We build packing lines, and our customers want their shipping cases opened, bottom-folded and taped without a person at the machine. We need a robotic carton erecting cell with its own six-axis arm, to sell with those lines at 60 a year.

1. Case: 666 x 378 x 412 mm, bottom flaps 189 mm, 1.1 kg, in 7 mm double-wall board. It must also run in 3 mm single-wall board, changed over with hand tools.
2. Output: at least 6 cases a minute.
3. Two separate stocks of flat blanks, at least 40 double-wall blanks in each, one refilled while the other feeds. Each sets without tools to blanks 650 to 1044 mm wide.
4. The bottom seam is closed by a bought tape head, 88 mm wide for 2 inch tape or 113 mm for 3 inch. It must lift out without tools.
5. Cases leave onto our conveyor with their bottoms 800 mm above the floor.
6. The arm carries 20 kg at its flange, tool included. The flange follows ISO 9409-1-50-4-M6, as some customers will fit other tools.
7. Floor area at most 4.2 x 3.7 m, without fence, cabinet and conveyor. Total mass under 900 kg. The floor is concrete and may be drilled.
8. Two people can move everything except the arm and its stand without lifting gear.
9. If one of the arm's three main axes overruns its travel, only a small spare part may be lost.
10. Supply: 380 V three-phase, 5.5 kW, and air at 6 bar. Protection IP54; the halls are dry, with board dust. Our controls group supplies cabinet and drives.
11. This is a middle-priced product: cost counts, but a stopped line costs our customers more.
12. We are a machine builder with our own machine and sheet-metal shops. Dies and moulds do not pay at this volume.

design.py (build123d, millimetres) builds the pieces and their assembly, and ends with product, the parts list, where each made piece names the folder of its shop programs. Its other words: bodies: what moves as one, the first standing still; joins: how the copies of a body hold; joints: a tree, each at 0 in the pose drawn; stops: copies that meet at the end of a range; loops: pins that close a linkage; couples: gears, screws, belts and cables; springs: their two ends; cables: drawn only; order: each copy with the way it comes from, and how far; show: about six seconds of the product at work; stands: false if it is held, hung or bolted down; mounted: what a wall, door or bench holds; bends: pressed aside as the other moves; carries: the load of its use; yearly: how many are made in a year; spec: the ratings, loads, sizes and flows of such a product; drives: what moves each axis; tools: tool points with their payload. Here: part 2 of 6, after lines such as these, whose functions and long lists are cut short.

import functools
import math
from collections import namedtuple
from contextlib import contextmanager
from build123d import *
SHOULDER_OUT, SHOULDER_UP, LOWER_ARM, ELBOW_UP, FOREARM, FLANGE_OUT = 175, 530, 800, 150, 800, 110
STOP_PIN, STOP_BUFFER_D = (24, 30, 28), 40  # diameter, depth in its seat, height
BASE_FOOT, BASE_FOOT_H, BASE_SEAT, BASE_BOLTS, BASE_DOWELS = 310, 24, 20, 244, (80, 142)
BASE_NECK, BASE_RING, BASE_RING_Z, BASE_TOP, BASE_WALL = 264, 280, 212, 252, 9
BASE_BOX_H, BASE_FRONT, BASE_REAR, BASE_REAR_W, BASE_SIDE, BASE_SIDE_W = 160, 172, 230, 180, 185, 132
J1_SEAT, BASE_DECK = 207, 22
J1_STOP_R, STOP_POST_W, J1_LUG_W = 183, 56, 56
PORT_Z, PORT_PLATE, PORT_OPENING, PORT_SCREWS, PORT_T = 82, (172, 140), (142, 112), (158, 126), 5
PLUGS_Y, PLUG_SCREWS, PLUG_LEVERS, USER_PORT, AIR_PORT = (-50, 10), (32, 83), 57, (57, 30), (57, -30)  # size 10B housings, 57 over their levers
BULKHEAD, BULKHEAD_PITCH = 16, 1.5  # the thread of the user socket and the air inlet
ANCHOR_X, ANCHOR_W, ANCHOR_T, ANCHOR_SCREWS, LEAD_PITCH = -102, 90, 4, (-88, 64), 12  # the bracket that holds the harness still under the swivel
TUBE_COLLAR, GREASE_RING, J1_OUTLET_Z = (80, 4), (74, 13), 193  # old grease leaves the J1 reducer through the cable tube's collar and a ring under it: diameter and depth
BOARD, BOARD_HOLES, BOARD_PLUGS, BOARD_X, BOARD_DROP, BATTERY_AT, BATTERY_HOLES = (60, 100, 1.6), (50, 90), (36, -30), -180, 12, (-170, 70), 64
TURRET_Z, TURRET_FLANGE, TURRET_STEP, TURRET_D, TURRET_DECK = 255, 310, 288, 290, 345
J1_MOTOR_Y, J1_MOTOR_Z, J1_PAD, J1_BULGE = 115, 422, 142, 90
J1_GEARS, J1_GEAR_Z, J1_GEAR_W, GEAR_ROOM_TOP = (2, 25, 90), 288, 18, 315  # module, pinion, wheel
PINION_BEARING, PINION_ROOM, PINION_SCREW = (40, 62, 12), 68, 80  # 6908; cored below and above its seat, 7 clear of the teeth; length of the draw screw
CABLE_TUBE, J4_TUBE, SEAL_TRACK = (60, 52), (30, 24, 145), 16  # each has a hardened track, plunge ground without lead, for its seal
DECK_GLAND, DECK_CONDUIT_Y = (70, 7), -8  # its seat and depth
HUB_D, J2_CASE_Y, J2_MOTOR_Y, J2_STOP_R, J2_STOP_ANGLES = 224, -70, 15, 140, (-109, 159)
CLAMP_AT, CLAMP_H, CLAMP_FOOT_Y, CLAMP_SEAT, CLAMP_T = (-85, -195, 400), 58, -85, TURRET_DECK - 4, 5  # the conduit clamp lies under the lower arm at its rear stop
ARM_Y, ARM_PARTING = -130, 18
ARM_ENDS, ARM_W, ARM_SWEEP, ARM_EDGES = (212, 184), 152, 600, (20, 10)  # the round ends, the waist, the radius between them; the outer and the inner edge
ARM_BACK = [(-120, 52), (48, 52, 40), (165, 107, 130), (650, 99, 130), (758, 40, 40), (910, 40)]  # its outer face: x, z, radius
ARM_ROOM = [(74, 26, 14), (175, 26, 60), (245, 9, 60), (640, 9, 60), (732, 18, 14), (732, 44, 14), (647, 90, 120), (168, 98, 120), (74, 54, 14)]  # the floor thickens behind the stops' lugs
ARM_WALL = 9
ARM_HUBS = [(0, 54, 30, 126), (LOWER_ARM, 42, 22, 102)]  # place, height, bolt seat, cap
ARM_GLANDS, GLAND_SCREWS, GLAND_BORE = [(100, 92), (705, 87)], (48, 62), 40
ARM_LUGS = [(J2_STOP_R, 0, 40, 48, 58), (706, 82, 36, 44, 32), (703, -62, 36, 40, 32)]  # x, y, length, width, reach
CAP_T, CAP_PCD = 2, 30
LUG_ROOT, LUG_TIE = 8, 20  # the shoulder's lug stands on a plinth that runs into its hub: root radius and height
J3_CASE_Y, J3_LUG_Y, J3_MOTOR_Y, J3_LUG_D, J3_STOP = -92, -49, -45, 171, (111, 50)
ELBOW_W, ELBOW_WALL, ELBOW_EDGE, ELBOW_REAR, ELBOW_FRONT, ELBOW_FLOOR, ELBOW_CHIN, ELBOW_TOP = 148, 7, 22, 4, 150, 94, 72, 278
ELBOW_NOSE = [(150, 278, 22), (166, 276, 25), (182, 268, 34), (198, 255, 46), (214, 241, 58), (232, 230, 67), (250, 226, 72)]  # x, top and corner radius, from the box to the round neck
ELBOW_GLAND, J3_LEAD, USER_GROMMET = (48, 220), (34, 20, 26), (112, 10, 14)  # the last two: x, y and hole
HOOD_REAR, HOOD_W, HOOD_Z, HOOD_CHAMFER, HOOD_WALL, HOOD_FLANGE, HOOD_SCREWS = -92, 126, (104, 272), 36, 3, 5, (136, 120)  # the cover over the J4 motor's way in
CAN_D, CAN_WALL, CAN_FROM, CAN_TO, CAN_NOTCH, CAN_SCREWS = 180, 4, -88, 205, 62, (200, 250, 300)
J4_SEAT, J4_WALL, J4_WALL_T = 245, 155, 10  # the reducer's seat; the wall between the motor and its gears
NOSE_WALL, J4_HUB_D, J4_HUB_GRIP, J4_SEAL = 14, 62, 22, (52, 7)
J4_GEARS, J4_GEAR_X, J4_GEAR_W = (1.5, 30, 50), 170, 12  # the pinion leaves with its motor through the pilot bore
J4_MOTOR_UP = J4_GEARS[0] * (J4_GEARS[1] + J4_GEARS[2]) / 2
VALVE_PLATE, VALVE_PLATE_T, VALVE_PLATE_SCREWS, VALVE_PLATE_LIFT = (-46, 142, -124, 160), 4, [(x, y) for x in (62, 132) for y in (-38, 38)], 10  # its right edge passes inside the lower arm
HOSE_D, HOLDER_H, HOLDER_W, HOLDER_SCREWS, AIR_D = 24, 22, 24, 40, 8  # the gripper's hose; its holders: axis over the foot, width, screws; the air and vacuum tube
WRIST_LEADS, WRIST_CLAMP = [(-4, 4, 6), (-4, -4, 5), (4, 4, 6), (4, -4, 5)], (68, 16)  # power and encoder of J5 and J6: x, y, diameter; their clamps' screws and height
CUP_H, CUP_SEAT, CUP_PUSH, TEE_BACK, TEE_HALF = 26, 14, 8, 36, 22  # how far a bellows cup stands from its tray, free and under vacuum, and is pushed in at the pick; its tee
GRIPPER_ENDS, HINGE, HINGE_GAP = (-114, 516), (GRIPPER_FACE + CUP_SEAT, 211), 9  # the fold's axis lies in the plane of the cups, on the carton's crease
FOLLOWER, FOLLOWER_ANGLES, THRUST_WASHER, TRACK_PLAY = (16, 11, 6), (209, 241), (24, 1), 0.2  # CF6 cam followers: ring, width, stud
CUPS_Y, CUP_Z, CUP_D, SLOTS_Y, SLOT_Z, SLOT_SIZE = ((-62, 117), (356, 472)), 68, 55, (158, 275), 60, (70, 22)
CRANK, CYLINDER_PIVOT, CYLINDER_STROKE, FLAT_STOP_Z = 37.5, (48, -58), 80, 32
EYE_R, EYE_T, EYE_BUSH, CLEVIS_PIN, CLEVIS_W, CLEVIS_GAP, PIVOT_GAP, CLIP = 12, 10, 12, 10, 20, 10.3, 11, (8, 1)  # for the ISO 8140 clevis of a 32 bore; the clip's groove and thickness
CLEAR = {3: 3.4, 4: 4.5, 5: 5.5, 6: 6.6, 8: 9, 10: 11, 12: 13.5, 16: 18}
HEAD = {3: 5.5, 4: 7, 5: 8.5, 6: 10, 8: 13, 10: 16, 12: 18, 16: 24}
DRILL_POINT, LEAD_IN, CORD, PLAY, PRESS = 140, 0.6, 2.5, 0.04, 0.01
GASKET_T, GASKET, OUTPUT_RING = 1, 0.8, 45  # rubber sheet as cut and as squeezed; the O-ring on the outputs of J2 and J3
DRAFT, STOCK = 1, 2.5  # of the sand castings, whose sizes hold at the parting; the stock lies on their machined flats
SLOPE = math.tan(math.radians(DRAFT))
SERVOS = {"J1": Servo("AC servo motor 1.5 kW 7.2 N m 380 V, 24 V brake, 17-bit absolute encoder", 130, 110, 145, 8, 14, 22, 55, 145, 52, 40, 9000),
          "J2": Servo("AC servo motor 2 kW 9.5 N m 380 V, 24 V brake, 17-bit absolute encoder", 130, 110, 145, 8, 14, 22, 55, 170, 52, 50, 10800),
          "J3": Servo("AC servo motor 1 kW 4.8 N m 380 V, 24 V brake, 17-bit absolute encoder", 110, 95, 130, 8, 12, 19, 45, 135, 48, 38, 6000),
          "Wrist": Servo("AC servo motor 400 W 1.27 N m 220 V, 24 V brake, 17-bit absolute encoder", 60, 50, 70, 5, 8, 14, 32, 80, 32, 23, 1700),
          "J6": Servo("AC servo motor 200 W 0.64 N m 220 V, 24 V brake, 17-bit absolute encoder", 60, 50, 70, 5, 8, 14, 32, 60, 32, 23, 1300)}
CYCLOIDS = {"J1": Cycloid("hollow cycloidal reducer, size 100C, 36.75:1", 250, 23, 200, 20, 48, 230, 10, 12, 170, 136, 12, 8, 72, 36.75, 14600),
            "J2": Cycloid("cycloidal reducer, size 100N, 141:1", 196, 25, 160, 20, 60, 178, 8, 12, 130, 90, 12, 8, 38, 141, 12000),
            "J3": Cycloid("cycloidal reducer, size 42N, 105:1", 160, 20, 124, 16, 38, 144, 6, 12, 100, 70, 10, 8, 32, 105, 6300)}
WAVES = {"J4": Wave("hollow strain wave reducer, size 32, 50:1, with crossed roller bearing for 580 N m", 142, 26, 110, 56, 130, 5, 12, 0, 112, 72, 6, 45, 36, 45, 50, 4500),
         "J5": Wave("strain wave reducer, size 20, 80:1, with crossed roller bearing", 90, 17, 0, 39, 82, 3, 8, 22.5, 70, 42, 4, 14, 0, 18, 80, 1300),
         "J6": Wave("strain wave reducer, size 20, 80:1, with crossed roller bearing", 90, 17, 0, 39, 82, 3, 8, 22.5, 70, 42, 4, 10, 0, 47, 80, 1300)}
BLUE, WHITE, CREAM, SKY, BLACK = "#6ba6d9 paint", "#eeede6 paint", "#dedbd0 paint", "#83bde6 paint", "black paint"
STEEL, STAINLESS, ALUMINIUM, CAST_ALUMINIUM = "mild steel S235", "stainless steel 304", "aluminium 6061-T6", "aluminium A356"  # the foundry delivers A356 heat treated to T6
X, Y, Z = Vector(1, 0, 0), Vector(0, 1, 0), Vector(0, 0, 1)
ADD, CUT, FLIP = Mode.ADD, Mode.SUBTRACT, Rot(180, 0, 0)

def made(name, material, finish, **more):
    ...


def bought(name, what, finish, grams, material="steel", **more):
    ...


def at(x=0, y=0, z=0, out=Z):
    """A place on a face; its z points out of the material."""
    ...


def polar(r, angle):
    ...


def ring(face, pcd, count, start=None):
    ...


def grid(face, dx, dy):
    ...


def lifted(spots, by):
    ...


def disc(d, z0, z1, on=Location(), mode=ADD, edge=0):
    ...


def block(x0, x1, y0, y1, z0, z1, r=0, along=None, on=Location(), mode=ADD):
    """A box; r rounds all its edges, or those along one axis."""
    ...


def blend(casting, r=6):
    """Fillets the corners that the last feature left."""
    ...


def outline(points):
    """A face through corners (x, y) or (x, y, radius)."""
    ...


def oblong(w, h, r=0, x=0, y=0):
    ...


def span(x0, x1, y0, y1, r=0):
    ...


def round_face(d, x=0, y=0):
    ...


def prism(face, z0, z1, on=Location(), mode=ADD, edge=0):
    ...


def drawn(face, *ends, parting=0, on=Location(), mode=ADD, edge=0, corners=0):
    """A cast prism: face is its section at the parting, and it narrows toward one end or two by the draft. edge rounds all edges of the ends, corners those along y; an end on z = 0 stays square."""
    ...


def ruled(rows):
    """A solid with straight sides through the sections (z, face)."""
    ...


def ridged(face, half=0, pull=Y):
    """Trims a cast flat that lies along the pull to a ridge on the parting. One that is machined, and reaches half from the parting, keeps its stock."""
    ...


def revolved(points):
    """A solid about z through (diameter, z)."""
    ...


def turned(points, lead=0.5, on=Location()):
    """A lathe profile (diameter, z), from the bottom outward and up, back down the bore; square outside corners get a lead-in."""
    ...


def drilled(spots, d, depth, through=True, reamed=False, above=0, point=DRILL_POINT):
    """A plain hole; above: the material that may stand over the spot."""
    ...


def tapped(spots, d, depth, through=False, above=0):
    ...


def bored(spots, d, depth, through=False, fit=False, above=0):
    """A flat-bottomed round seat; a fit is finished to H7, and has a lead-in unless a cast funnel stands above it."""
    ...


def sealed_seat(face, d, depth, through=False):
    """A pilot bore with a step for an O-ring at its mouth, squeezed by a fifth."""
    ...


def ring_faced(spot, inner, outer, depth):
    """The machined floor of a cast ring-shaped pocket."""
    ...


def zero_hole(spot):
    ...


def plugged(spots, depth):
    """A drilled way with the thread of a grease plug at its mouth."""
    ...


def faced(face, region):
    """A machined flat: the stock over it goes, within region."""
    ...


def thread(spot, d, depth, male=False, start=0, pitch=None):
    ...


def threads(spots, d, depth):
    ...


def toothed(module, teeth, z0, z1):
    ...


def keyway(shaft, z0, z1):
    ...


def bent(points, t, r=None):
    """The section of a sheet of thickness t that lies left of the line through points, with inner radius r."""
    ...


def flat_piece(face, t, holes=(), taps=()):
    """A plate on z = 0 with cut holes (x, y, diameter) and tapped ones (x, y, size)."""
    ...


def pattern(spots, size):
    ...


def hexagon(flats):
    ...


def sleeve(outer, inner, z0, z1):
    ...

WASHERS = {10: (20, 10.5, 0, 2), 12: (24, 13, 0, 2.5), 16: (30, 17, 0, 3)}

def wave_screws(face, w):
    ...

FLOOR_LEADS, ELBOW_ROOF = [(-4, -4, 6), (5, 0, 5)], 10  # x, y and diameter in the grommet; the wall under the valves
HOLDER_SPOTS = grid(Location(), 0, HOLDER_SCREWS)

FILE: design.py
@bought("Hose holder", f"conduit holder for a {HOSE_D} mm corrugated hose, with a ribbed insert as strain relief", "black plastic", 22, "plastic")
def make_hose_holder():
    """The hose runs along x. The insert's ribs stand in its corrugations"""
    with BuildPart() as holder:
        block(-HOLDER_W / 2, HOLDER_W / 2, -HOLDER_SCREWS / 2 - 5, HOLDER_SCREWS / 2 + 5, 0, 6, 4, Axis.Z)
        block(-HOLDER_W / 2, HOLDER_W / 2, -HOSE_D / 2 - 3.5, HOSE_D / 2 + 3.5, 1, HOLDER_H + HOSE_D / 2 + 4, 5, Axis.X)
        disc(HOSE_D, -HOLDER_W, HOLDER_W, at(z=HOLDER_H, out=X), CUT)
        disc(CLEAR[4], 0, 6, HOLDER_SPOTS, CUT)
    return holder.part


def lead_clamp(leads, screws, wide, high, screw, bridge=0):
    """A split frame whose inserts squeeze each lead (x, y, diameter)."""
    with BuildPart() as clamp:
        block(-screws / 2 - screw - 1, screws / 2 + screw + 1, -wide / 2, wide / 2, 0, high, 3, Axis.Z)
        if bridge:
            block(-bridge / 2, bridge / 2, -wide, wide, 0, 4, mode=CUT)
        for x, y, d in leads:
            disc(d, 0, high, Pos(x, y), CUT)
        disc(CLEAR[screw], 0, high, grid(Location(), screws, 0), CUT)
    return clamp.part


def base_lead(encoder, k):
    """Where the power or encoder lead of axis k lies in the base's clamp, and its diameter."""
    return LEAD_PITCH * (2 * encoder + k % 2 - 2), LEAD_PITCH * (k // 2 - 1), ((9, 6), (6, 5))[k > 1][encoder]


USER_LEAD, AIR_LEAD, BASE_CLAMP = (2 * LEAD_PITCH, LEAD_PITCH, 6), (2 * LEAD_PITCH, -LEAD_PITCH, AIR_D), (76, 16)  # the clamp's screws and height
BASE_LEADS = [*(base_lead(encoder, k) for encoder in (0, 1) for k in range(6)), USER_LEAD, AIR_LEAD]
make_harness_clamp = bought("Harness clamp", "split strain relief clamp with elastomer inserts for 14 leads", "black plastic", 60, "plastic")(lambda: lead_clamp(BASE_LEADS, BASE_CLAMP[0], 46, BASE_CLAMP[1], 5))
make_wrist_lead_clamp = bought("Wrist lead clamp", "split strain relief clamp with elastomer inserts for 4 leads", "black plastic", 22, "plastic")(
    lambda: lead_clamp(WRIST_LEADS, WRIST_CLAMP[0], 22, WRIST_CLAMP[1], 4, J4_TUBE[0] + 10))


HEAVY_CONNECTOR = "heavy-duty connector, size 10B, keyed modular inserts, 16 A 400 V, earth contact, IP65, with two locking levers"
PLUG_W, PLUG_L, PLUG_SEAT, LEVER_PIVOT, HOOD_PEG = 43, 73, 27, (22, 15), (14, 38)  # the levers swing toward the short ends
LEVER_ENDS, LEVER_IN = [Location(), Rot(0, 0, 180)], PLUG_LEVERS / 2 - 4


@bought("Base socket", HEAVY_CONNECTOR, "#8f8f8a paint", 160, "aluminium")
def make_base_socket():
    """With its levers shut."""
    cheek = outline([(LEVER_PIVOT[0] - 6, 9, 4), (PLUG_L / 2, 12, 6), (PLUG_L / 2 + 15, 30, 3), (PLUG_L / 2 + 15, 48, 3), (HOOD_PEG[0] - 6, 45, 4)])
    with BuildPart() as socket:
        block(-PLUG_W / 2, PLUG_W / 2, -46.5, 46.5, 0, 4, 4, Axis.Z)
        block(-PLUG_W / 2, PLUG_W / 2, -PLUG_L / 2, PLUG_L / 2, 4, PLUG_SEAT, 5, Axis.Z)
        block(-16, 16, -29, 29, -16, 0)
        for end in LEVER_ENDS:
            for x in (-PLUG_LEVERS / 2, LEVER_IN):
                prism(cheek - round_face(6.2, *HOOD_PEG), x, x + 4, end * at(out=X))
            disc(7, -LEVER_IN, LEVER_IN, end * at(0, *LEVER_PIVOT, X))
            block(-LEVER_IN, LEVER_IN, PLUG_L / 2 + 10, PLUG_L / 2 + 15, 34, 45, on=end)
        disc(CLEAR[4], 0, 4, grid(Location(), *PLUG_SCREWS), CUT)
    return socket.part


@bought("Base plug", HEAVY_CONNECTOR, "#8b7f6a paint", 220, "aluminium")
def make_base_plug():
    half = PLUG_L / 2
    with BuildPart() as hood:
        prism(outline([(-half, PLUG_SEAT), (half, PLUG_SEAT), (half, 56, 8), (22, 76, 8), (-22, 76, 8), (-half, 56, 8)]), -PLUG_W / 2, PLUG_W / 2, at(out=X), edge=3)
        disc(6, -PLUG_LEVERS / 2, PLUG_LEVERS / 2, [end * at(0, *HOOD_PEG, X) for end in LEVER_ENDS])
        prism(hexagon(36), 74, 84)
        disc(33, 84, 94, edge=3)
    return hood.part


def panel_fitting(shank, head, high, bore=0):
    with BuildPart() as fitting:
        disc(shank, -12, 0)
        prism(hexagon(head), 0, 4)
        turned([(0, 4), (head - 2, 4), (head - 2, high - 6), (shank - 3, high - 6), (shank - 3, high), (0, high)])
        if bore:
            disc(bore, -12, high, mode=CUT)
    return fitting.part


BULKHEAD_NAME, BULKHEAD_THREAD = f"M{BULKHEAD}x{BULKHEAD_PITCH}", [thread(Location(), BULKHEAD, 12, True, pitch=BULKHEAD_PITCH)]
make_user_socket = bought("User socket", f"26-pin circular connector {BULKHEAD_NAME} with sealing ring and cap", "nickel", 45, threads=BULKHEAD_THREAD)(lambda: panel_fitting(BULKHEAD, 22, 26))
make_air_inlet = bought("Air inlet", f"push-in bulkhead union {BULKHEAD_NAME} for 10 to 8 mm tube, with sealing ring", "nickel", 30, threads=BULKHEAD_THREAD)(lambda: panel_fitting(BULKHEAD, 19, 22, 6))
make_bulkhead_nut = bought("Bulkhead nut", f"thin lock nut {BULKHEAD_NAME}", "nickel", 4, "brass", threads=[thread(at(z=4), BULKHEAD, 4, pitch=BULKHEAD_PITCH)])(lambda: flat_piece(hexagon(20), 4, [(0, 0, BULKHEAD)]))
make_panel_socket = bought("Panel socket", "circular panel socket M12, 4 pins, 24 V 4 A, with its plug and cable gland", "black plastic", 20, threads=[thread(Location(), 12, 12, True)])(lambda: panel_fitting(12, 22, 20))


@bought("Board post", "hexagon spacer M3x12, tapped through", "brass", 2, "brass", threads=[thread(at(z=BOARD_DROP), 3, BOARD_DROP)])
def make_board_post():
    return flat_piece(hexagon(5.5), BOARD_DROP, [(0, 0, 3)])


@bought("Battery pack", "encoder battery pack 3.6 V, 2 x ER14505 primary cells, fused, with plug", "#2b2b55 plastic", 60, "plastic", threads=threads(grid(at(out=-Z), BATTERY_HOLES, 0), 4, 10))
def make_battery_pack():
    with BuildPart() as pack:
        block(-38, 38, -18, 18, 0, 18, 4, Axis.Z)
        disc(4, 0, 10, grid(Location(), BATTERY_HOLES, 0), CUT)
    return pack.part


VALVE_SCREWS, EJECTOR_SCREWS = grid(Location(), 0, 76), grid(Location(), 64, 0)
VALVES, VALVE_PITCH, OUTLETS_Z, TUBE_GRIP = "three 5/2 solenoid valves 24 V 2.5 W, spring return, on a base-ported manifold with two silencers", 21, (8, 23), 14
VALVE_BASE, VALVE_TOP, VALVE_INLET, EJECTOR_PORTS = 31, 58, at(0, 44, 15, Y), grid(at(0, 26, 20, Y), 24, 0)  # an ejector's ports: air in, and vacuum


def outlet(valve, live):
    """Valves 0 and 1 feed the ejectors, 2 the cylinder. The live outlet has air while the coil is on, the other while it is off."""
    return at(-46, VALVE_PITCH * (valve - 1), OUTLETS_Z[live], -X)


@bought("Valve manifold", VALVES, "aluminium", 620, "aluminium")
def make_valve_manifold():
    with BuildPart() as manifold:
        block(-30, 30, -44, 44, 0, VALVE_BASE, 2, Axis.Z)
        block(-34, 34, -9, 9, VALVE_BASE, VALVE_TOP, 2, Axis.X, [Pos(0, VALVE_PITCH * k) for k in (-1, 0, 1)])
        for valve, tube in enumerate((AIR_D, AIR_D, 6)):
            disc(13, -16, 0, outlets := [outlet(valve, live) for live in (False, True)])
            disc(tube, -TUBE_GRIP, 0, outlets, CUT)
        disc(14, 0, 16, VALVE_INLET)
        disc(AIR_D, 16 - TUBE_GRIP, 16, VALVE_INLET, CUT)
        disc(12, -3, 14, grid(VALVE_INLET, 38, 0), edge=2)  # the silencers
        disc(CLEAR[4], 0, VALVE_BASE, VALVE_SCREWS, CUT)
    return manifold.part


make_plate_spacer = bought("Plate spacer", f"spacer sleeve 14 x 6.4 x {VALVE_PLATE_LIFT}", "aluminium", 3.5, "aluminium")(lambda: sleeve(14, 6.4, 0, VALVE_PLATE_LIFT))


@bought("Air plug", f"blanking plug for {AIR_D} mm push-in fittings", "black plastic", 2, "plastic")
def make_air_plug():
    with BuildPart() as plug:
        turned([(0, 0.5 - TUBE_GRIP), (AIR_D + 0.05, 0.5 - TUBE_GRIP), (AIR_D + 0.05, 0), (10, 0), (10, 10), (0, 10)])
    return plug.part


@bought("Valve coils", VALVES, "black plastic", 210, "plastic")
def make_valve_coils():
    with BuildPart() as coils:
        block(34, 60, -31, 31, VALVE_BASE + 1, VALVE_TOP + 1, 2, Axis.X)
        block(60, 76, -8, 8, VALVE_BASE + 4, VALVE_TOP - 2, 3, Axis.X, [Pos(0, VALVE_PITCH * k) for k in (-1, 0, 1)])  # their plugs
    return coils.part


@bought("Ejector", "vacuum ejector -88 kPa with filter, silencer and 24 V vacuum switch", "black plastic", 240, "plastic")
def make_ejector():
    with BuildPart() as ejector:
        block(-38, 38, -14, 14, 0, 6, 3, Axis.Z)
        block(-26, 26, -14, 14, 6, 42, 3, Axis.Z)
        disc(24, 42, 92, Pos(-12, 0), edge=4)
        block(2, 26, -15, 15, 42, 74, 2, Axis.Z)
        disc(14, -13, 0, EJECTOR_PORTS)
        disc(AIR_D, -TUBE_GRIP, 0, EJECTOR_PORTS, CUT)
        disc(CLEAR[4], 0, 6, EJECTOR_SCREWS, CUT)
    return ejector.part


CUP, CUP_NIPPLE = f"bellows suction cup {CUP_D} mm NBR, stroke {CUP_H - CUP_SEAT}, on an M12 stem with an {AIR_D} mm spigot", 14


@bought("Suction cup", CUP, "black rubber", 20, "rubber NBR")
def make_suction_cup():
    with BuildPart() as cup:
        turned([(CUP_NIPPLE, 3), (24, 3), (32, 4), (CUP_D - 3, 10), (CUP_D - 3, 12), (36, 18), (CUP_D, CUP_H - 1), (CUP_D - 2, CUP_H), (30, 18), (CUP_D - 10, 11), (28, 7), (CUP_NIPPLE, 7)], 0)
    return cup.part


@bought("Cup stem", CUP, "nickel", 25, "brass", threads=[thread(Location(), 12, 16, True)])
def make_cup_stem():
    spigot, end = AIR_D + 0.05, 5 - TEE_BACK
    with BuildPart() as stem:
        turned([(5.5, end), (spigot, end), (spigot, -16), (12, -16), (12, 0), (24, 0), (24, 3), (CUP_NIPPLE, 3), (CUP_NIPPLE, 7), (CUP_NIPPLE + 4, 7), (CUP_NIPPLE, 9), (5.5, 9)], 0)
    return stem.part


@bought("Cup tee", f"push-in union tee {AIR_D} mm", "black plastic", 9, "plastic")
def make_cup_tee():
    """Its run lies along x; its branch sits on a cup's spigot"""
    with BuildPart() as tee:
        disc(15, -TEE_HALF, TEE_HALF, at(out=X), edge=1)
        disc(14, 0, TEE_BACK - 17)
        disc(AIR_D, -TEE_HALF, TEE_HALF, at(out=X), CUT)
        disc(AIR_D, 4.5, TEE_BACK, mode=CUT)
        disc(6, 0, 5, mode=CUT)
    return tee.part


CYLINDER = f"round air cylinder, bore 32, stroke {CYLINDER_STROKE}, 6 bar, cushioned, with flow controls, two reed switches, a rear fork and an ISO 8140 rod clevis M10x1.25 set by its lock nut"
CYLINDER_SPAN = math.hypot(HINGE[0] - CRANK - CYLINDER_PIVOT[0], HINGE[1] - CRANK - CYLINDER_PIVOT[1])
CYLINDER_BARREL, PISTON, SPARE_STROKE = 165, (50, 70), CYLINDER_STROKE / 2 - CRANK  # the fold meets its stops before the piston meets either end


@bought("Cylinder barrel", CYLINDER, "aluminium", 330, "aluminium")
def make_cylinder_barrel():
    """Along x from its pivot."""
    half = CLEVIS_W / 2
    with BuildPart() as barrel:
        disc(35, 28, CYLINDER_BARREL, at(out=X), edge=2)
        block(0, 32, -half, half, PIVOT_GAP / 2, half, on=[Location(), FLIP])
        disc(CLEVIS_W, PIVOT_GAP / 2, half, [Location(), FLIP])
        disc(10, 16.5, 28, [Pos(40, 0), Pos(CYLINDER_BARREL - 12, 0)])
        block(45, 70, -4, 4, -23, -17, on=[Location(), Pos(72, 0)])
        disc(32, PISTON[0] - SPARE_STROKE, PISTON[1] + CYLINDER_STROKE - SPARE_STROKE, at(out=X), CUT)
        disc(12.1, 140, CYLINDER_BARREL, at(out=X), CUT)
        disc(CLEVIS_PIN, -half, half, mode=CUT)
    return barrel.part


@bought("Cylinder rod", CYLINDER, "chrome", 190)
def make_cylinder_rod():
    half, pin = CLEVIS_W / 2, Pos(CYLINDER_SPAN, 0)
    with BuildPart() as rod:
        disc(31.9, *PISTON, at(out=X))
        disc(12, PISTON[1], CYLINDER_SPAN - 40, at(out=X))
        prism(hexagon(17), CYLINDER_SPAN - 45, CYLINDER_SPAN - 40, at(out=X))
        block(-40, 12, -half, half, -half, half, 5, Axis.Z, pin)
        block(-20, 13, -CLEVIS_W, CLEVIS_W, -CLEVIS_GAP / 2, CLEVIS_GAP / 2, on=pin, mode=CUT)
        disc(CLEVIS_PIN, -half, half, pin, CUT)
    return rod.part


make_pivot_bush = bought("Pivot bush", f"steel-backed PTFE dry bush {CLEVIS_PIN}x{EYE_BUSH}x{EYE_T}", "bronze", 2.5, "bronze")(lambda: sleeve(EYE_BUSH + 0.04, CLEVIS_PIN, -EYE_T / 2, EYE_T / 2))

CAM_FOLLOWER = "sealed cam follower CF6, ring 16x11, stud M6"


@bought("Cam follower", CAM_FOLLOWER, "steel", 19, threads=[thread(Location(), FOLLOWER[2], 16, True, start=8)])
def make_cam_follower():
    """Its shoulder on z = 0; stud and ring are one piece"""
    outer, width, stud = FOLLOWER
    with BuildPart() as follower:
        turned([(0, -16), (stud, -16), (stud, 0), (12, 0), (12, 0.6), (outer, 0.6), (outer, width + 0.6), (12, width + 0.6), (12, width + 1.2), (0, width + 1.2)], 0.3)
        prism(hexagon(3), width - 2, width + 2, mode=CUT)
    return follower.part


make_thrust_washer = bought("Thrust washer", "self-lubricating bronze thrust washer 6x24x1", "bronze", 3.5, "bronze")(lambda: sleeve(THRUST_WASHER[0], FOLLOWER[2] + 0.2, 0, THRUST_WASHER[1]))


# ---------------------------------------------------------------- base
SIDE = at(out=-Y)  # outlines in x and z
J1_REDUCER, J1_MOTOR = at(z=TURRET_Z, out=-Z), at(0, J1_MOTOR_Y, J1_MOTOR_Z)
PORT = at(-BASE_REAR, 0, PORT_Z, -X)
BASE_HOLES, DOWEL_HOLES = grid(at(z=BASE_SEAT), BASE_BOLTS, BASE_BOLTS), grid(at(BASE_DOWELS[0], out=-Z), 0, 2 * BASE_DOWELS[1])
J1_BOLTS = ring(at(z=J1_SEAT - BASE_DECK + 2, out=-Z), CYCLOIDS["J1"].out_pcd, CYCLOIDS["J1"].out_count)
BASE_STUDS = ring(at(z=J1_SEAT + 3), 212, 4, 0)
J1_STOP = at(-J1_STOP_R, 0, BASE_TOP)
BOARD_SEAT = BASE_BOX_H - 3
BOARD_SCREWS, BATTERY = grid(at(BOARD_X, 0, BOARD_SEAT), *BOARD_HOLES), at(BATTERY_AT[0], BASE_REAR_W / 2, BATTERY_AT[1], Y)
EARTH = at(BATTERY_AT[0] - 20, -BASE_REAR_W / 2, BATTERY_AT[1], -Y)
J1_OUTLET = Rot(0, 0, 45) * at(BASE_RING / 2, 0, J1_OUTLET_Z, X)
ANCHOR_SPOTS, ANCHOR_FACE = grid(at(ANCHOR_SCREWS[0], 0, J1_SEAT - BASE_DECK, -Z), 0, ANCHOR_SCREWS[1]), at(ANCHOR_X - ANCHOR_T, 0, PORT_Z, -X)
EARTH_STACK = [("Serrated washer", 0), ("Nut M6", 0.7), ("Earth lug", 5.9), ("Serrated washer", 6.9), ("Nut M6", 7.6)]  # the first nut locks the stud, the second holds the lug


@functools.cache
def base_body():
    """The outside as cast: one half of the pattern, mirrored about the parting on y = 0."""
    features = [(span(-BASE_FOOT / 2, BASE_FOOT / 2, -20, BASE_FOOT_H), BASE_FOOT / 2, dict(corners=33), 6),
                (span(-BASE_REAR - 20, 0, -40, BASE_BOX_H, 9), BASE_REAR_W / 2, dict(edge=7), 6),
                (span(-BASE_SIDE_W / 2, BASE_SIDE_W / 2, -42, BASE_BOX_H, 14), BASE_SIDE, dict(edge=10), 6),
                (span(0, BASE_FRONT, -44, BASE_BOX_H - 20, 12), BASE_SIDE_W / 2 - 8, dict(edge=10), 6),
                (span(-J1_STOP_R - STOP_POST_W / 2, 20 - BASE_NECK / 2, BASE_BOX_H - 15, BASE_TOP + 20), STOP_POST_W / 2, dict(corners=10), 4)]  # foot, three boxes, and the stop's post, tied to the neck
    with BuildPart() as base:
        disc(BASE_NECK, -10, BASE_RING_Z + 2)
        disc(BASE_RING, BASE_RING_Z - 14, BASE_TOP + 40, edge=5)
        blend(base)
        split(bisect_by=Plane.XZ)
        for face, reach, rounding, r in features:
            drawn(face, reach, on=SIDE, **rounding)
            fillet([edge for edge in base.edges(Select.NEW) if edge.center().Y < -1], r)
        mirror(about=Plane.XZ)
        split(bisect_by=Plane.XY.offset(-STOCK))  # a core forms the underside, so that it stands flat for the first cut
        ridged(at(z=BASE_TOP), BASE_RING / 2)
        ridged(PORT, BASE_REAR_W / 2)
    return base.part


@functools.cache
def base_room():
    w = BASE_WALL
    with BuildPart() as room:
        disc(BASE_NECK - 2 * w, -60, J1_SEAT - BASE_DECK, edge=8)
        drawn(span(16 - BASE_REAR, 0, -62, BASE_BOX_H - w, 7), w - BASE_REAR_W / 2, BASE_REAR_W / 2 - w, on=SIDE, edge=5)
        drawn(span(w - BASE_SIDE_W / 2, BASE_SIDE_W / 2 - w, -64, BASE_BOX_H - w, 9), w - BASE_SIDE, BASE_SIDE - w, on=SIDE, edge=5)
        drawn(span(0, BASE_FRONT - w, -66, BASE_BOX_H - 20 - w, 7), 8 + w - BASE_SIDE_W / 2, BASE_SIDE_W / 2 - 8 - w, on=SIDE, edge=5)
        drawn(span(-BASE_REAR - 45, 36 - BASE_REAR, PORT_Z - PORT_OPENING[1] / 2, PORT_Z + PORT_OPENING[1] / 2, 12), -PORT_OPENING[0] / 2, PORT_OPENING[0] / 2, on=SIDE, edge=10)
        for side in (-1, 1):  # level ledges for the battery board's posts
            prism(oblong(BOARD[0] + 20, 50, 0, BOARD_X, side * (BOARD_HOLES[1] / 2 + 19)), BOARD_SEAT - w, BASE_BOX_H, mode=CUT)
    return room.part


def base_gutter():
    with BuildPart() as gutter:
        disc(BASE_RING - 24, J1_SEAT + 3, BASE_TOP + 50, edge=3)
    return gutter.part


@made("Base", "cast iron", BLUE)
def make_base():
    c, seat = CYCLOIDS["J1"], at(z=J1_SEAT)
    with BuildPart() as base:
        add(base_body())
        add([base_room(), base_gutter()], mode=CUT)
        faced(at(out=-Z), oblong(2 * BASE_REAR + 20, 2 * BASE_SIDE + 10))
        for spot, d in ((J1_STOP, 2 * STOP_POST_W), (at(z=BASE_TOP), BASE_RING + 4)):  # the post and the gutter's rim are spot-faced
            bored(spot * Pos(0, 0, 2 * STOCK), d, 2 * STOCK)
        drilled(DOWEL_HOLES, 12, BASE_FOOT_H, reamed=True)
        drilled([FLIP * spot * Pos(0, 0, -BASE_SEAT) for spot in BASE_HOLES], CLEAR[16], BASE_FOOT_H)
        bored(lifted(J1_BOLTS, 2), HEAD[12] + 3, 2)
        bored(lifted(BASE_HOLES, BASE_FOOT_H - BASE_SEAT), 34, BASE_FOOT_H - BASE_SEAT)
        bored(seat * Pos(0, 0, 3), c.output, 3, fit=True)
        bored(seat, TUBE_COLLAR[0] + 2.6 * CORD, 0.8 * CORD)
        bored(seat, TUBE_COLLAR[0] + 0.5, TUBE_COLLAR[1])
        bored(seat, *GREASE_RING)
        bored(seat * Pos(0, 0, -GREASE_RING[1]), CABLE_TUBE[0], BASE_DECK - GREASE_RING[1], through=True, fit=True)
        drilled(J1_OUTLET, 8.5, (BASE_RING - GREASE_RING[0]) / 2 + 2, through=False, point=118)  # from the ring to the outlet's plug; fresh grease goes in through the turret's deck
        tapped(J1_OUTLET, 10, 20)
        tapped(ANCHOR_SPOTS, 6, 12)
        drilled(ring(seat, c.out_pcd, c.out_count), CLEAR[12], BASE_DECK - 2)
        faced(PORT, oblong(BASE_REAR_W + 4, BASE_BOX_H + 8))
        tapped(grid(PORT, *PORT_SCREWS), 5, 11)
        bored(J1_STOP, *STOP_PIN[:2], fit=True)
        zero_hole(at(0, -BASE_RING / 2, BASE_TOP - 14, -Y))
        plugged(BASE_STUDS, BASE_DECK + 3)  # to clamp it on the mill
        drilled(at(BASE_RING / 2, 0, J1_SEAT + 7, X), 6, 14)  # drains the gutter under the turret
        tapped(EARTH, 6, BASE_WALL, through=True)  # the earth stud sits in a bare thread
        bored(lifted(BOARD_SCREWS, 3), 16, 3)
        drilled(BOARD_SCREWS, CLEAR[3], BASE_WALL)
        drilled(grid(BATTERY, BATTERY_HOLES, 0), CLEAR[4], BASE_WALL)
    return base.part


PLUG_PLACES = [Pos(y, 0, PORT_T) for y in PLUGS_Y]


@made("Connector plate", STEEL, BLUE)
def make_connector_plate():
    face = oblong(*PORT_PLATE, 6) - [oblong(34, 60, 3, y) for y in PLUGS_Y]
    taps = [hole for place in PLUG_PLACES for hole in pattern(grid(place, *PLUG_SCREWS), 4)]
    return flat_piece(face, PORT_T, pattern(grid(Location(), *PORT_SCREWS), CLEAR[5]) + [(*port, BULKHEAD + 0.5) for port in (USER_PORT, AIR_PORT)], taps)


@made("Harness bracket", STEEL, "zinc steel")
def make_harness_bracket():
    """It hangs from the base's deck, and leaves the leads their whole way up to the turret to twist in"""
    top, clamp_screws = J1_SEAT - BASE_DECK, grid(ANCHOR_FACE, BASE_CLAMP[0], 0)
    with BuildPart() as bracket:
        prism(bent([(ANCHOR_SCREWS[0] + 10, top), (ANCHOR_X - ANCHOR_T, top), (ANCHOR_X - ANCHOR_T, PORT_Z - 32)], ANCHOR_T), -ANCHOR_W / 2, ANCHOR_W / 2, SIDE)
        prism(oblong(5 * LEAD_PITCH + 4, 4 * LEAD_PITCH, 5), -ANCHOR_T, 0, ANCHOR_FACE, CUT)
        disc(CLEAR[6], 0, ANCHOR_T, ANCHOR_SPOTS, CUT)
        tapped(clamp_screws, 5, ANCHOR_T, through=True)
    return bracket.part

def gasket(name, face, holes):
    """Laser cut from rubber sheet"""
    return made(name, "rubber NBR", "black rubber")(lambda: flat_piece(face(), GASKET_T, holes))


make_connector_gasket = gasket("Connector gasket", lambda: oblong(*PORT_PLATE, 6) - oblong(*PORT_OPENING, 10), pattern(grid(Location(), *PORT_SCREWS), 5.2))


@made("Battery board", "FR4", "green plastic")
def make_battery_board():
    return flat_piece(oblong(*BOARD[:2], 3), BOARD[2], pattern(grid(Location(), *BOARD_HOLES), 3.2))


J1_TUBE_TOP = TURRET_DECK - DECK_GLAND[1] - 1 - J1_SEAT


@made("J1 cable tube", "steel C45", "blackened steel")
def make_j1_cable_tube():
    """The turret's seal runs on the track under its top end."""
    (outer, bore), (collar, thick), top = CABLE_TUBE, TUBE_COLLAR, J1_TUBE_TOP
    with BuildPart() as tube:
        turned([(bore + 4, -BASE_DECK), (outer + 0.05, -BASE_DECK), (outer + 0.05, -thick), (collar, -thick), (collar, -0.1), (outer + 1, -0.1), (outer + 1, top - SEAL_TRACK), (outer, top - SEAL_TRACK),
                (outer, top - 2.5), (outer - 2, top), (bore + 3, top), (bore, top - 4), (bore, 4 - BASE_DECK)])
        drilled(ring(at(z=-thick, out=-Z), GREASE_RING[0] - 6, 4), 5, thick)
    return tube.part


# ---------------------------------------------------------------- turret
J2_REDUCER, J2_MOTOR = at(SHOULDER_OUT, J2_CASE_Y, SHOULDER_UP, -Y), at(SHOULDER_OUT, J2_MOTOR_Y, SHOULDER_UP, Y)
J2_BUFFERS = [J2_REDUCER * Pos(*polar(J2_STOP_R, 90 - a)) for a in J2_STOP_ANGLES]
CLAMP_SCREWS = grid(at(CLAMP_AT[0], CLAMP_FOOT_Y, CLAMP_SEAT), 26, 0)
PINION_SEAT = at(0, J1_MOTOR_Y, GEAR_ROOM_TOP + PINION_BEARING[2] + 2)
TURRET_PLUGS = [at(SHOULDER_OUT, -28, SHOULDER_UP + HUB_D / 2), at(-72, 20, TURRET_DECK), at(28, -84, TURRET_DECK - 1)]


@functools.cache
def turret_body():
    """The outside as cast, parted on y = 0."""
    front, motor = -J2_CASE_Y, Pos(0, J1_MOTOR_Y)
    with BuildPart() as turret:
        disc(TURRET_D, TURRET_Z, TURRET_DECK + 10)
        ridged(at(z=TURRET_DECK))
        split(bisect_by=Plane.XZ)
        fillet(turret.edges().filter_by(GeomType.ELLIPSE), 8)
        mirror(about=Plane.XZ)
        disc(TURRET_FLANGE, TURRET_Z - 12, TURRET_STEP, edge=5)
        blend(turret)
        drawn(span(TURRET_D / 2 - 15, J1_STOP_R + 7, TURRET_Z + 3, TURRET_STEP - 4, 6), -J1_LUG_W / 2, J1_LUG_W / 2, on=SIDE, edge=5)
        blend(turret, 2.5)
        disc(J1_BULGE, TURRET_Z + 8, J1_MOTOR_Z - 10, motor, edge=8)
        add(motor * revolved([(0, TURRET_DECK + 18), (J1_BULGE - 2, TURRET_DECK + 18), (J1_PAD - 8, J1_MOTOR_Z - 24), (J1_PAD - 8, J1_MOTOR_Z - 20), (0, J1_MOTOR_Z - 20)]))
        blend(turret)
        drawn(span(-J1_PAD / 2, J1_PAD / 2, J1_MOTOR_Z - 26, J1_MOTOR_Z + STOCK + J1_PAD / 2 * SLOPE), -J1_PAD / 2, J1_PAD / 2, on=motor * SIDE, corners=16)
        drawn(outline([(46, TURRET_DECK - 15), (112, TURRET_DECK - 15), (150, 372, 30), (262, 392, 22), (276, 500), (80, 560), (46, 500, 40)]), front - 4, parting=9 - J2_MOTOR_Y, on=SIDE, edge=6)
        blend(turret)
        drawn(round_face(HUB_D, SHOULDER_OUT, SHOULDER_UP), front + 16, parting=4 - J2_MOTOR_Y, on=SIDE, edge=11)
        blend(turret)
        drawn(outline([(-55, TURRET_DECK - 15), (70, TURRET_DECK - 15), (125, 622), (72, 590, 40), (14, 508, 30), (-20, 385, 60)]), front - 2, parting=front - 22, on=SIDE, edge=4)
        drawn(round_face(52), 10, parting=-front, on=J2_BUFFERS)
        block(-30, 400, J2_CASE_Y - 20, J2_CASE_Y - STOCK, TURRET_DECK + 20, 700, mode=CUT)
        drawn(oblong(SERVOS["J2"].side + 4, SERVOS["J2"].side + 4, 14), STOCK, parting=-6, on=J2_MOTOR)
        blend(turret, 3)
        block(20, 100, -40, -8, TURRET_DECK + 14, 440, 10, mode=CUT)  # pocket in the column's back
        ridged(J1_REDUCER, TURRET_FLANGE / 2)
    return turret.part


def turret_gear_room():
    with BuildPart() as room:
        disc(CYCLOIDS["J1"].spigot - 2 * STOCK, TURRET_Z - 50, GEAR_ROOM_TOP, edge=3)
        disc(DECK_GLAND[0] - 5, TURRET_Z, TURRET_DECK + 20)
        land, floor = PINION_BEARING[1] - 2 * STOCK, J1_GEAR_Z - 5 - PINION_SEAT.position.Z
        add(PINION_SEAT * revolved([(0, floor), (PINION_ROOM - 6, floor), (PINION_ROOM, floor + 3), (PINION_ROOM, -PINION_BEARING[2] - 8), (land, -PINION_BEARING[2] - 2), (land, -2.5), (PINION_ROOM, 3),
                                    (PINION_ROOM, 140), (0, 140)]))  # only the bearing's land is cored narrow; the funnel over it leads the bearing in
    return room.part


def turret_grease_room():
    with BuildPart() as room:
        disc(146, -62, 12, J2_REDUCER, edge=8)
    return room.part


@made("Turret", "cast iron", BLUE)
def make_turret():
    with BuildPart() as turret:
        add(turret_body())
        add([turret_gear_room(), turret_grease_room()], mode=CUT)
        for face, c, outer in ((J1_REDUCER, CYCLOIDS["J1"], TURRET_FLANGE), (J2_REDUCER, CYCLOIDS["J2"], HUB_D)):
            faced(face, round_face(outer + 2))
            sealed_seat(face, c.spigot, c.sunk + 2)
            tapped(ring(face, c.pcd, c.count), c.screw, 1.8 * c.screw)
        bored(at(z=GEAR_ROOM_TOP, out=-Z), 100 + PLAY, 10, fit=True)
        bored(at(z=GEAR_ROOM_TOP + 10, out=-Z), 92, 2)
        bored(at(z=GEAR_ROOM_TOP + 12, out=-Z), 80, 8, fit=True)
        bored(at(z=GEAR_ROOM_TOP + 20, out=-Z), DECK_GLAND[0], TURRET_DECK - GEAR_ROOM_TOP - 20, through=True)
        for face, m, depth in ((J1_MOTOR, SERVOS["J1"], 8), (J2_MOTOR, SERVOS["J2"], J2_MOTOR_Y - J2_CASE_Y - 62)):
            faced(face, oblong(J1_PAD + 2, J1_PAD + 2))
            sealed_seat(face, m.pilot, depth, through=depth > 8)
            tapped(ring(face, m.pcd, 4), m.screw, 14)
        bored(PINION_SEAT, PINION_BEARING[1], PINION_BEARING[2] + 6, fit=True, above=1)  # in one set-up with the motor's pilot; the outer ring floats along it
        for spot in J2_BUFFERS:
            faced(spot, round_face(54))
            bored(spot, *STOP_PIN[:2], fit=True)
        zero_hole(at(0, -TURRET_FLANGE / 2, TURRET_Z + 14, -Y))
        zero_hole(at(SHOULDER_OUT + HUB_D / 2, J2_CASE_Y + 14, SHOULDER_UP, X))
        bored(at(CLAMP_AT[0], CLAMP_FOOT_Y - 18, TURRET_DECK), 84, TURRET_DECK - CLAMP_SEAT)
        tapped(CLAMP_SCREWS, 6, 12)
        plugged(TURRET_PLUGS[0], HUB_D / 2 - 70)
        plugged(TURRET_PLUGS[1:], TURRET_DECK - GEAR_ROOM_TOP + 1)
    return turret.part


PINION_FLOOR = J1_MOTOR_Z - J1_GEAR_Z - SERVOS["J1"].reach  # where the motor's shaft ends
PINION_HEAD = PINION_FLOOR + 14 - PINION_SCREW


@made("J1 pinion", "alloy steel 42CrMo4", "steel")
def make_j1_pinion():
    """It runs in a bearing of its own just above the teeth, and is drawn up against the end of the motor's shaft."""
    (module, teeth, _), (journal, _, width) = J1_GEARS, PINION_BEARING
    shaft, top, collar = SERVOS["J1"].shaft, PINION_FLOOR + 32, GEAR_ROOM_TOP - J1_GEAR_Z
    with BuildPart() as pinion:
        turned([(0, -1), (module * (teeth + 2), -1), (module * (teeth + 2), J1_GEAR_W + 1), (journal + 4.5, J1_GEAR_W + 1), (journal + 4.5, collar), (journal + PRESS, collar), (journal + PRESS, collar + width + 1),
                (journal - 1, collar + width + 3), (journal - 1, top), (shaft + 0.02, top), (shaft + 0.02, PINION_FLOOR), (0, PINION_FLOOR)])
        toothed(module, teeth, -1, J1_GEAR_W + 1)
        drilled(at((journal - 1) / 2, 0, PINION_FLOOR - 2, X), 8, journal - 1)  # the slotting tool runs out into it
        keyway(shaft, PINION_FLOOR, top)
        bored(at(z=-1, out=-Z), 15, PINION_HEAD + 1)
        drilled(at(z=PINION_HEAD, out=-Z), CLEAR[8], PINION_FLOOR - PINION_HEAD)
    return pinion.part


@made("Clamp bracket", STEEL, BLUE)
def make_clamp_bracket():
    """It steps up from the turret's deck at 45 degrees"""
    x, y, z = CLAMP_AT[0], CLAMP_AT[1], CLAMP_AT[2] - CLAMP_H / 2 - CLAMP_T
    with BuildPart() as bracket:
        prism(bent([(y - 42, z), (y + 48, z), (y + 48 + z - CLAMP_SEAT, CLAMP_SEAT), (CLAMP_FOOT_Y + 14, CLAMP_SEAT)], CLAMP_T), x - 25, x + 25, at(out=X))
        disc(CLEAR[6], 0, CLAMP_T, CLAMP_SCREWS + grid(at(x, y, z), 0, 50), CUT)
    return bracket.part


# ---------------------------------------------------------------- lower arm
ARM_PLACE = Plane((0, ARM_Y, 0), x_dir=Z, z_dir=-Y).location
GLAND_PADS = [at(x, 0, z) for x, z in ARM_GLANDS]


def drafted(face, z0, z1, draft=1.5):
    """A boss whose outline is face at z1, and which widens toward z0."""
    add(extrude(Pos(0, 0, z1) * face, abs(z1 - z0), dir=(0, 0, z0 - z1), taper=-draft, mode=Mode.PRIVATE))


def bolt_ring(c):
    """The inner and outer diameter of the face on which a reducer's washers lie."""
    return [c.out_pcd + s * (WASHERS[c.out_screw][0] + 2) for s in (-1, 1)]


def lower_arm_plan(z):
    """Its outline at the height z: it narrows from the parting by the draft."""
    less = SLOPE * abs(z - ARM_PARTING)
    with BuildSketch(mode=Mode.PRIVATE) as plan:
        add([round_face(d - 2 * less, x) for d, x in zip(ARM_ENDS, (0, LOWER_ARM))] + [oblong(LOWER_ARM, ARM_W - 2 * less, x=LOWER_ARM / 2)])
        fillet([v for v in plan.vertices() if abs(abs(v.Y) + less - ARM_W / 2) < 0.01], ARM_SWEEP + less)
    return plan.face()


@functools.cache
def lower_arm_body():
    """The outside as cast."""
    with BuildPart() as arm:
        add(ruled([(z, lower_arm_plan(z)) for z in (-2, ARM_PARTING, 130)]))
        prism(outline([*ARM_BACK, (ARM_BACK[-1][0], 140), (ARM_BACK[0][0], 140)]), -ARM_ENDS[0], ARM_ENDS[0], SIDE, CUT)
        fillet([edge for edge in arm.edges().filter_by(Axis.Y, reverse=True) if min((edge @ t).Z for t in (0, 1)) > ARM_PARTING + 1], ARM_EDGES[0])
        fillet(arm.faces().sort_by(Axis.Z)[0].edges(), ARM_EDGES[1])
        x, _, length, width, _ = ARM_LUGS[0]
        drafted(span(CYCLOIDS["J2"].spigot / 2 + 8, x + length / 2 + 6, -width / 2 - 6, width / 2 + 6, 10), ARM_PARTING, -LUG_TIE)
        blend(arm, LUG_ROOT)
        for x, y, length, width, reach in ARM_LUGS:
            for z in (-reach, ARM_PARTING + 8):
                grown = 0.052 * (ARM_PARTING + reach - abs(z - ARM_PARTING))
                drafted(oblong(length + grown, width + grown, 5 + grown / 2, x, y), ARM_PARTING, z)
                if x == J2_STOP_R and z < 0:
                    blend(arm, 4)
        for (x, high, _, cap), c in zip(ARM_HUBS, (CYCLOIDS["J2"], CYCLOIDS["J3"])):
            add(Pos(x, 0) * revolved([(0, -4), (c.output + 18, -4), (c.output + 26, 0), (cap + 20, high - 4), (cap + 12, high), (0, high)]))
        for x, z in ARM_GLANDS:
            drafted(oblong(64, 76, 9, x), ARM_PARTING + 4, z)
        for z in (ARM_PARTING - 11, ARM_PARTING + 11):
            drafted(oblong(12, 28, 1, 5 - ARM_ENDS[0] / 2), ARM_PARTING, z)  # the gate's pad
        for (x, high, seat, cap), c in zip(ARM_HUBS, (CYCLOIDS["J2"], CYCLOIDS["J3"])):  # the cap's recess, and a ring-shaped pocket under it for the bolts
            (inner, outer), ledge = bolt_ring(c), high - CAP_T
            add(Pos(x, 0) * revolved([(0, ledge), (inner - 3, ledge), (inner - 1, seat + STOCK), (outer + 1, seat + STOCK), (outer + 3, ledge), (cap + 2, ledge), (cap + 4, high + 14), (0, high + 14)]), mode=CUT)
    return arm.part


@functools.cache
def lower_arm_room():
    with BuildPart() as room:
        prism(outline(ARM_ROOM), ARM_WALL - ARM_W / 2, ARM_W / 2 - ARM_WALL, SIDE, edge=ARM_EDGES[0] - ARM_WALL)
        for x, z in ARM_GLANDS:
            disc(GLAND_BORE + 2, 36, z + 8, Pos(x, 0))
    return room.part


@made("Lower arm", CAST_ALUMINIUM, WHITE)
def make_lower_arm():
    """The shoulder's lug sees 62 MPa at the peak of J2, and 120 when the stop pin yields."""
    with BuildPart() as arm:
        add(lower_arm_body())
        add(lower_arm_room(), mode=CUT)
        for (x, high, seat, _), c in zip(ARM_HUBS, (CYCLOIDS["J2"], CYCLOIDS["J3"])):
            bored(at(x, 0, -4, -Z), c.output, 4, fit=True)
            bored(at(x, 0, 0, -Z), OUTPUT_RING + 2 * CORD + 0.4, 0.8 * CORD)
            plugged(at(x, 0, high - CAP_T), high - CAP_T - 0.8 * CORD)  # the grease outlet
            ring_faced(at(x, 0, seat + STOCK), *bolt_ring(c), STOCK)
            drilled(ring(at(x, 0, seat), c.out_pcd, c.out_count), CLEAR[c.out_screw], seat)
            tapped(ring(at(x, 0, high - CAP_T), CAP_PCD, 3), 4, 10)
        for pad in GLAND_PADS:
            tapped(grid(pad, *GLAND_SCREWS), 5, 11)
        for x, d in zip((0, LOWER_ARM), ARM_ENDS):
            zero_hole(at(x, -d / 2, ARM_PARTING, -Y))
    return arm.part


def hub_cap(d):
    return flat_piece(round_face(d), CAP_T, pattern(ring(Location(), CAP_PCD, 3), CLEAR[4]))


make_shoulder_cap = made("Shoulder cap", "aluminium 5052-H32", WHITE)(lambda: hub_cap(ARM_HUBS[0][3]))
make_elbow_cap = made("Elbow cap", "aluminium 5052-H32", WHITE)(lambda: hub_cap(ARM_HUBS[1][3]))

# ---------------------------------------------------------------- elbow
J3_REDUCER, J3_MOTOR, J3_BUFFER = at(y=J3_CASE_Y, out=-Y), at(y=J3_MOTOR_Y, out=Y), at(y=J3_CASE_Y, out=-Y) * Pos(*polar(*J3_STOP))
GLAND_FACE, ELBOW_BACK, J4_FACE = at(ELBOW_GLAND[0], -ELBOW_W / 2 - 4, ELBOW_GLAND[1], -Y), at(ELBOW_REAR, 0, (ELBOW_FLOOR + ELBOW_TOP) / 2, -X), at(J4_SEAT, 0, ELBOW_UP, X)
J4_TUBE_SEAT, J4_MOTOR = at(J4_WALL, 0, ELBOW_UP, -X), at(J4_WALL, 0, ELBOW_UP + J4_MOTOR_UP, -X)
ELBOW_STUDS = [at(x, J3_CASE_Y + 5, z, -Y) for x, z in ((122, 52), (98, 22))]
CAN_SPOTS = [SIDE * Rot(0, 0, a) * at(J3_LUG_D / 2, 0, -J3_LUG_Y + 12, X) for a in CAN_SCREWS]
ELBOW_PLUG = SIDE * Rot(0, 0, 270) * at(J3_LUG_D / 2, 0, -J3_LUG_Y + 12, X)
J4_PLUGS = [at(J4_GEAR_X + 30, s * ELBOW_W / 2, ELBOW_UP, Y * s) for s in (-1, 1)]
CAN_PLACE, SPACER_SEATS, HOOD_SPOTS = SIDE * Rot(0, 0, CAN_NOTCH), [at(x, y, ELBOW_TOP - STOCK) for x, y in VALVE_PLATE_SCREWS], grid(ELBOW_BACK, *HOOD_SCREWS)


def elbow_profile(i, rear, front, top):
    """The side of the box, i inside its skin."""
    return outline([(rear, ELBOW_FLOOR + i), (66 + i / 4, ELBOW_FLOOR + i, 36 + i), (116 + i / 4, ELBOW_CHIN + i, 36 - i), (front, ELBOW_CHIN + i), (front, top), (rear, top)])


def elbow_section(top, bottom, r, width=ELBOW_W):
    """Across the forearm's axis; roof and floor fall away from the parting by the draft."""
    half, fall = width / 2, width / 2 * SLOPE
    return outline([(0, top), (-half, top - fall, r), (-half, bottom + fall, r), (0, bottom), (half, bottom + fall, r), (half, top - fall, r)])


def elbow_nose():
    """The box flows into the round of the neck; its underside rises as its corners open."""
    first, last = ELBOW_NOSE[0], ELBOW_NOSE[-1]
    bottom = lambda r: ELBOW_CHIN + (2 * ELBOW_UP - last[1] - ELBOW_CHIN) * (r - first[2]) / (last[2] - first[2])
    return Solid.make_loft([at(x, out=X) * elbow_section(top, bottom(r), r).outer_wire() for x, top, r in ELBOW_NOSE])


@functools.cache
def elbow_body():
    """The outside as cast, parted on y = 0."""
    front = -J3_CASE_Y
    with BuildPart() as elbow:
        drawn(elbow_profile(0, -40, ELBOW_FRONT + 60, ELBOW_TOP), -ELBOW_W / 2, ELBOW_W / 2, on=SIDE, edge=ELBOW_EDGE)
        ridged(ELBOW_BACK, ELBOW_W / 2)
        drawn(outline([(*polar(80, -22), 16), (142, 44, 24), (142, 100, 50), (96, 146, 70), (22, 146, 34), (22, 20, 16)]), front - 5, parting=1 - J3_LUG_Y, on=SIDE, edge=14)
        blend(elbow, 7)
        split(bisect_by=Plane.YZ.offset(ELBOW_FRONT), keep=Keep.BOTTOM)
        add(elbow_nose())
        drawn(round_face(J3_LUG_D), front + STOCK, parting=-J3_LUG_Y, on=SIDE)
        drawn(round_face(44), STOCK, parting=-8, on=J3_BUFFER)
        drawn(oblong(SERVOS["J3"].side + 2, SERVOS["J3"].side + 2, 12), STOCK, parting=-6, on=J3_MOTOR)
        blend(elbow, 3)
        drawn(oblong(66, 78, 9), STOCK, parting=-10, on=GLAND_FACE)
        ridged(J4_FACE, ELBOW_W / 2)
    return elbow.part


@functools.cache
def elbow_room():
    """The motor's room, open to the rear, and the gears' room, open to the front."""
    w, wall, half = ELBOW_WALL, J4_WALL + J4_WALL_T, HOOD_W / 2 - HOOD_WALL
    with BuildPart() as room:
        drawn(elbow_profile(w, ELBOW_REAR + 10, J4_WALL - STOCK, ELBOW_TOP - ELBOW_ROOF), w - ELBOW_W / 2, ELBOW_W / 2 - w, on=SIDE, edge=14)
        drawn(span(ELBOW_REAR - 60, ELBOW_REAR + 45, HOOD_Z[0] + HOOD_WALL, ELBOW_TOP - ELBOW_ROOF - 0.5), -half, half, on=SIDE, edge=14)
        drawn(round_face(GLAND_BORE + 3), 35, parting=-20, on=GLAND_FACE)
        disc(SERVOS["Wrist"].pilot - 2 * STOCK, -J4_WALL_T - 2, 2 * STOCK, J4_MOTOR)
        add(at(out=X) * ruled([(wall, elbow_section(ELBOW_TOP - 12, ELBOW_CHIN + 9, 24, ELBOW_W - 18)), (J4_SEAT - NOSE_WALL, elbow_section(ELBOW_UP + 60, ELBOW_UP - 60, 56, 118))]))
        disc(WAVES["J4"].pilot - 2 * STOCK, -NOSE_WALL - 1, 45, J4_FACE)
    return room.part


@made("Elbow housing", CAST_ALUMINIUM, WHITE)
def make_elbow_housing():
    c, m, w = CYCLOIDS["J3"], SERVOS["J3"], WAVES["J4"]
    with BuildPart() as elbow:
        add(elbow_body())
        add(elbow_room(), mode=CUT)
        faced(J3_REDUCER, round_face(J3_LUG_D + 2))
        sealed_seat(J3_REDUCER, c.spigot, c.sunk + 2)
        tapped(ring(J3_REDUCER, c.pcd, c.count), c.screw, 13)
        faced(J3_BUFFER, round_face(46))
        bored(J3_BUFFER, *STOP_PIN[:2], fit=True)
        zero_hole(at(142, J3_CASE_Y + 30, 66, X))
        drilled(ELBOW_STUDS, 9, J3_LUG_Y - J3_CASE_Y - 6)  # to clamp it on the mill
        faced(GLAND_FACE, oblong(68, 80))
        tapped(grid(GLAND_FACE, *GLAND_SCREWS), 5, 7 + ELBOW_WALL, through=True)
        faced(J3_MOTOR, oblong(m.side + 4, m.side + 4))
        sealed_seat(J3_MOTOR, m.pilot, J3_MOTOR_Y - J3_CASE_Y - c.sunk - 2, through=True)
        tapped(ring(J3_MOTOR, m.pcd, 4), m.screw, 16)
        drilled(at(*J3_LEAD[:2], ELBOW_FLOOR, -Z), J3_LEAD[2], ELBOW_WALL + 2)
        tapped(CAN_SPOTS, 4, 8)
        plugged(ELBOW_PLUG, (J3_LUG_D - m.pilot) / 2 + 1)  # the grease inlet
        faced(J4_FACE, oblong(ELBOW_W + 2, ELBOW_W + 8))
        bored(J4_FACE, w.pilot, NOSE_WALL, through=True, fit=True)
        tapped(wave_screws(J4_FACE, w), w.screw, 11)
        tapped(J4_PLUGS, 10, 15, through=True)  # grease inlet and outlet
        zero_hole(at(J4_SEAT - 20, ELBOW_W / 2, ELBOW_UP, Y))
        faced(ELBOW_BACK, oblong(ELBOW_W + 2, ELBOW_TOP - ELBOW_FLOOR + 2))
        tapped(HOOD_SPOTS, 4, 8)
        m, clamp_screws = SERVOS["Wrist"], grid(J4_TUBE_SEAT, WRIST_CLAMP[0], 0)
        for spots, d in (([J4_MOTOR], 82), ([J4_TUBE_SEAT], 42), (grid(J4_TUBE_SEAT, WRIST_CLAMP[0] - 8, 0), 34)):  # spot faces of the J4 motor, the cable tube and its clamp
            bored(lifted(spots, 2 * STOCK), d, 2 * STOCK)
        for spot, d in ((J4_MOTOR, m.pilot), (J4_TUBE_SEAT, J4_TUBE[0] + 2)):
            bored(spot, d, J4_WALL_T, through=True, fit=True, above=1)
        tapped(ring(J4_MOTOR, m.pcd, 4), m.screw, J4_WALL_T, through=True)
        tapped(clamp_screws, 4, 6)  # blind, against the grease
        bored(lifted(SPACER_SEATS, 3), 16, 3)
        tapped(SPACER_SEATS, 6, ELBOW_ROOF - 1, through=True)
        drilled(at(*USER_GROMMET[:2], ELBOW_TOP), USER_GROMMET[2], ELBOW_ROOF + 1)
    return elbow.part


def hood_side(i, front):
    """The cover's side, i inside its skin."""
    (low, high), x = HOOD_Z, HOOD_REAR + i
    return outline([(front, low + i), (front, high - i), (x, high - i, 16 - i), (x, low + HOOD_CHAMFER + i / 2, 24 - i), (x + HOOD_CHAMFER - i / 2, low + i, 24 - i)])


def hood_rim(inset):
    return oblong(ELBOW_W - 2 * inset, ELBOW_TOP - ELBOW_FLOOR - 2 - 2 * inset, ELBOW_EDGE - inset)


@made("Elbow cover", "PA12", WHITE)
def make_elbow_cover():
    seat = ELBOW_REAR - GASKET
    with BuildPart() as cover:
        prism(hood_side(0, seat + 30), -HOOD_W / 2, HOOD_W / 2, SIDE, edge=14)
        split(bisect_by=Plane.YZ.offset(seat), keep=Keep.BOTTOM)
        prism(hood_rim(0.5), GASKET, GASKET + HOOD_FLANGE, ELBOW_BACK)
        prism(hood_side(HOOD_WALL, seat + 30), HOOD_WALL - HOOD_W / 2, HOOD_W / 2 - HOOD_WALL, SIDE, CUT, 14 - HOOD_WALL)
        disc(CLEAR[4], 0, 2 * HOOD_FLANGE, HOOD_SPOTS, CUT)
    return cover.part


make_cover_gasket = gasket("Cover gasket", lambda: hood_rim(1) - oblong(HOOD_W - 2 * HOOD_WALL, HOOD_Z[1] - HOOD_Z[0] - 2 * HOOD_WALL, 14), pattern(grid(Location(), *HOOD_SCREWS), 4.2))
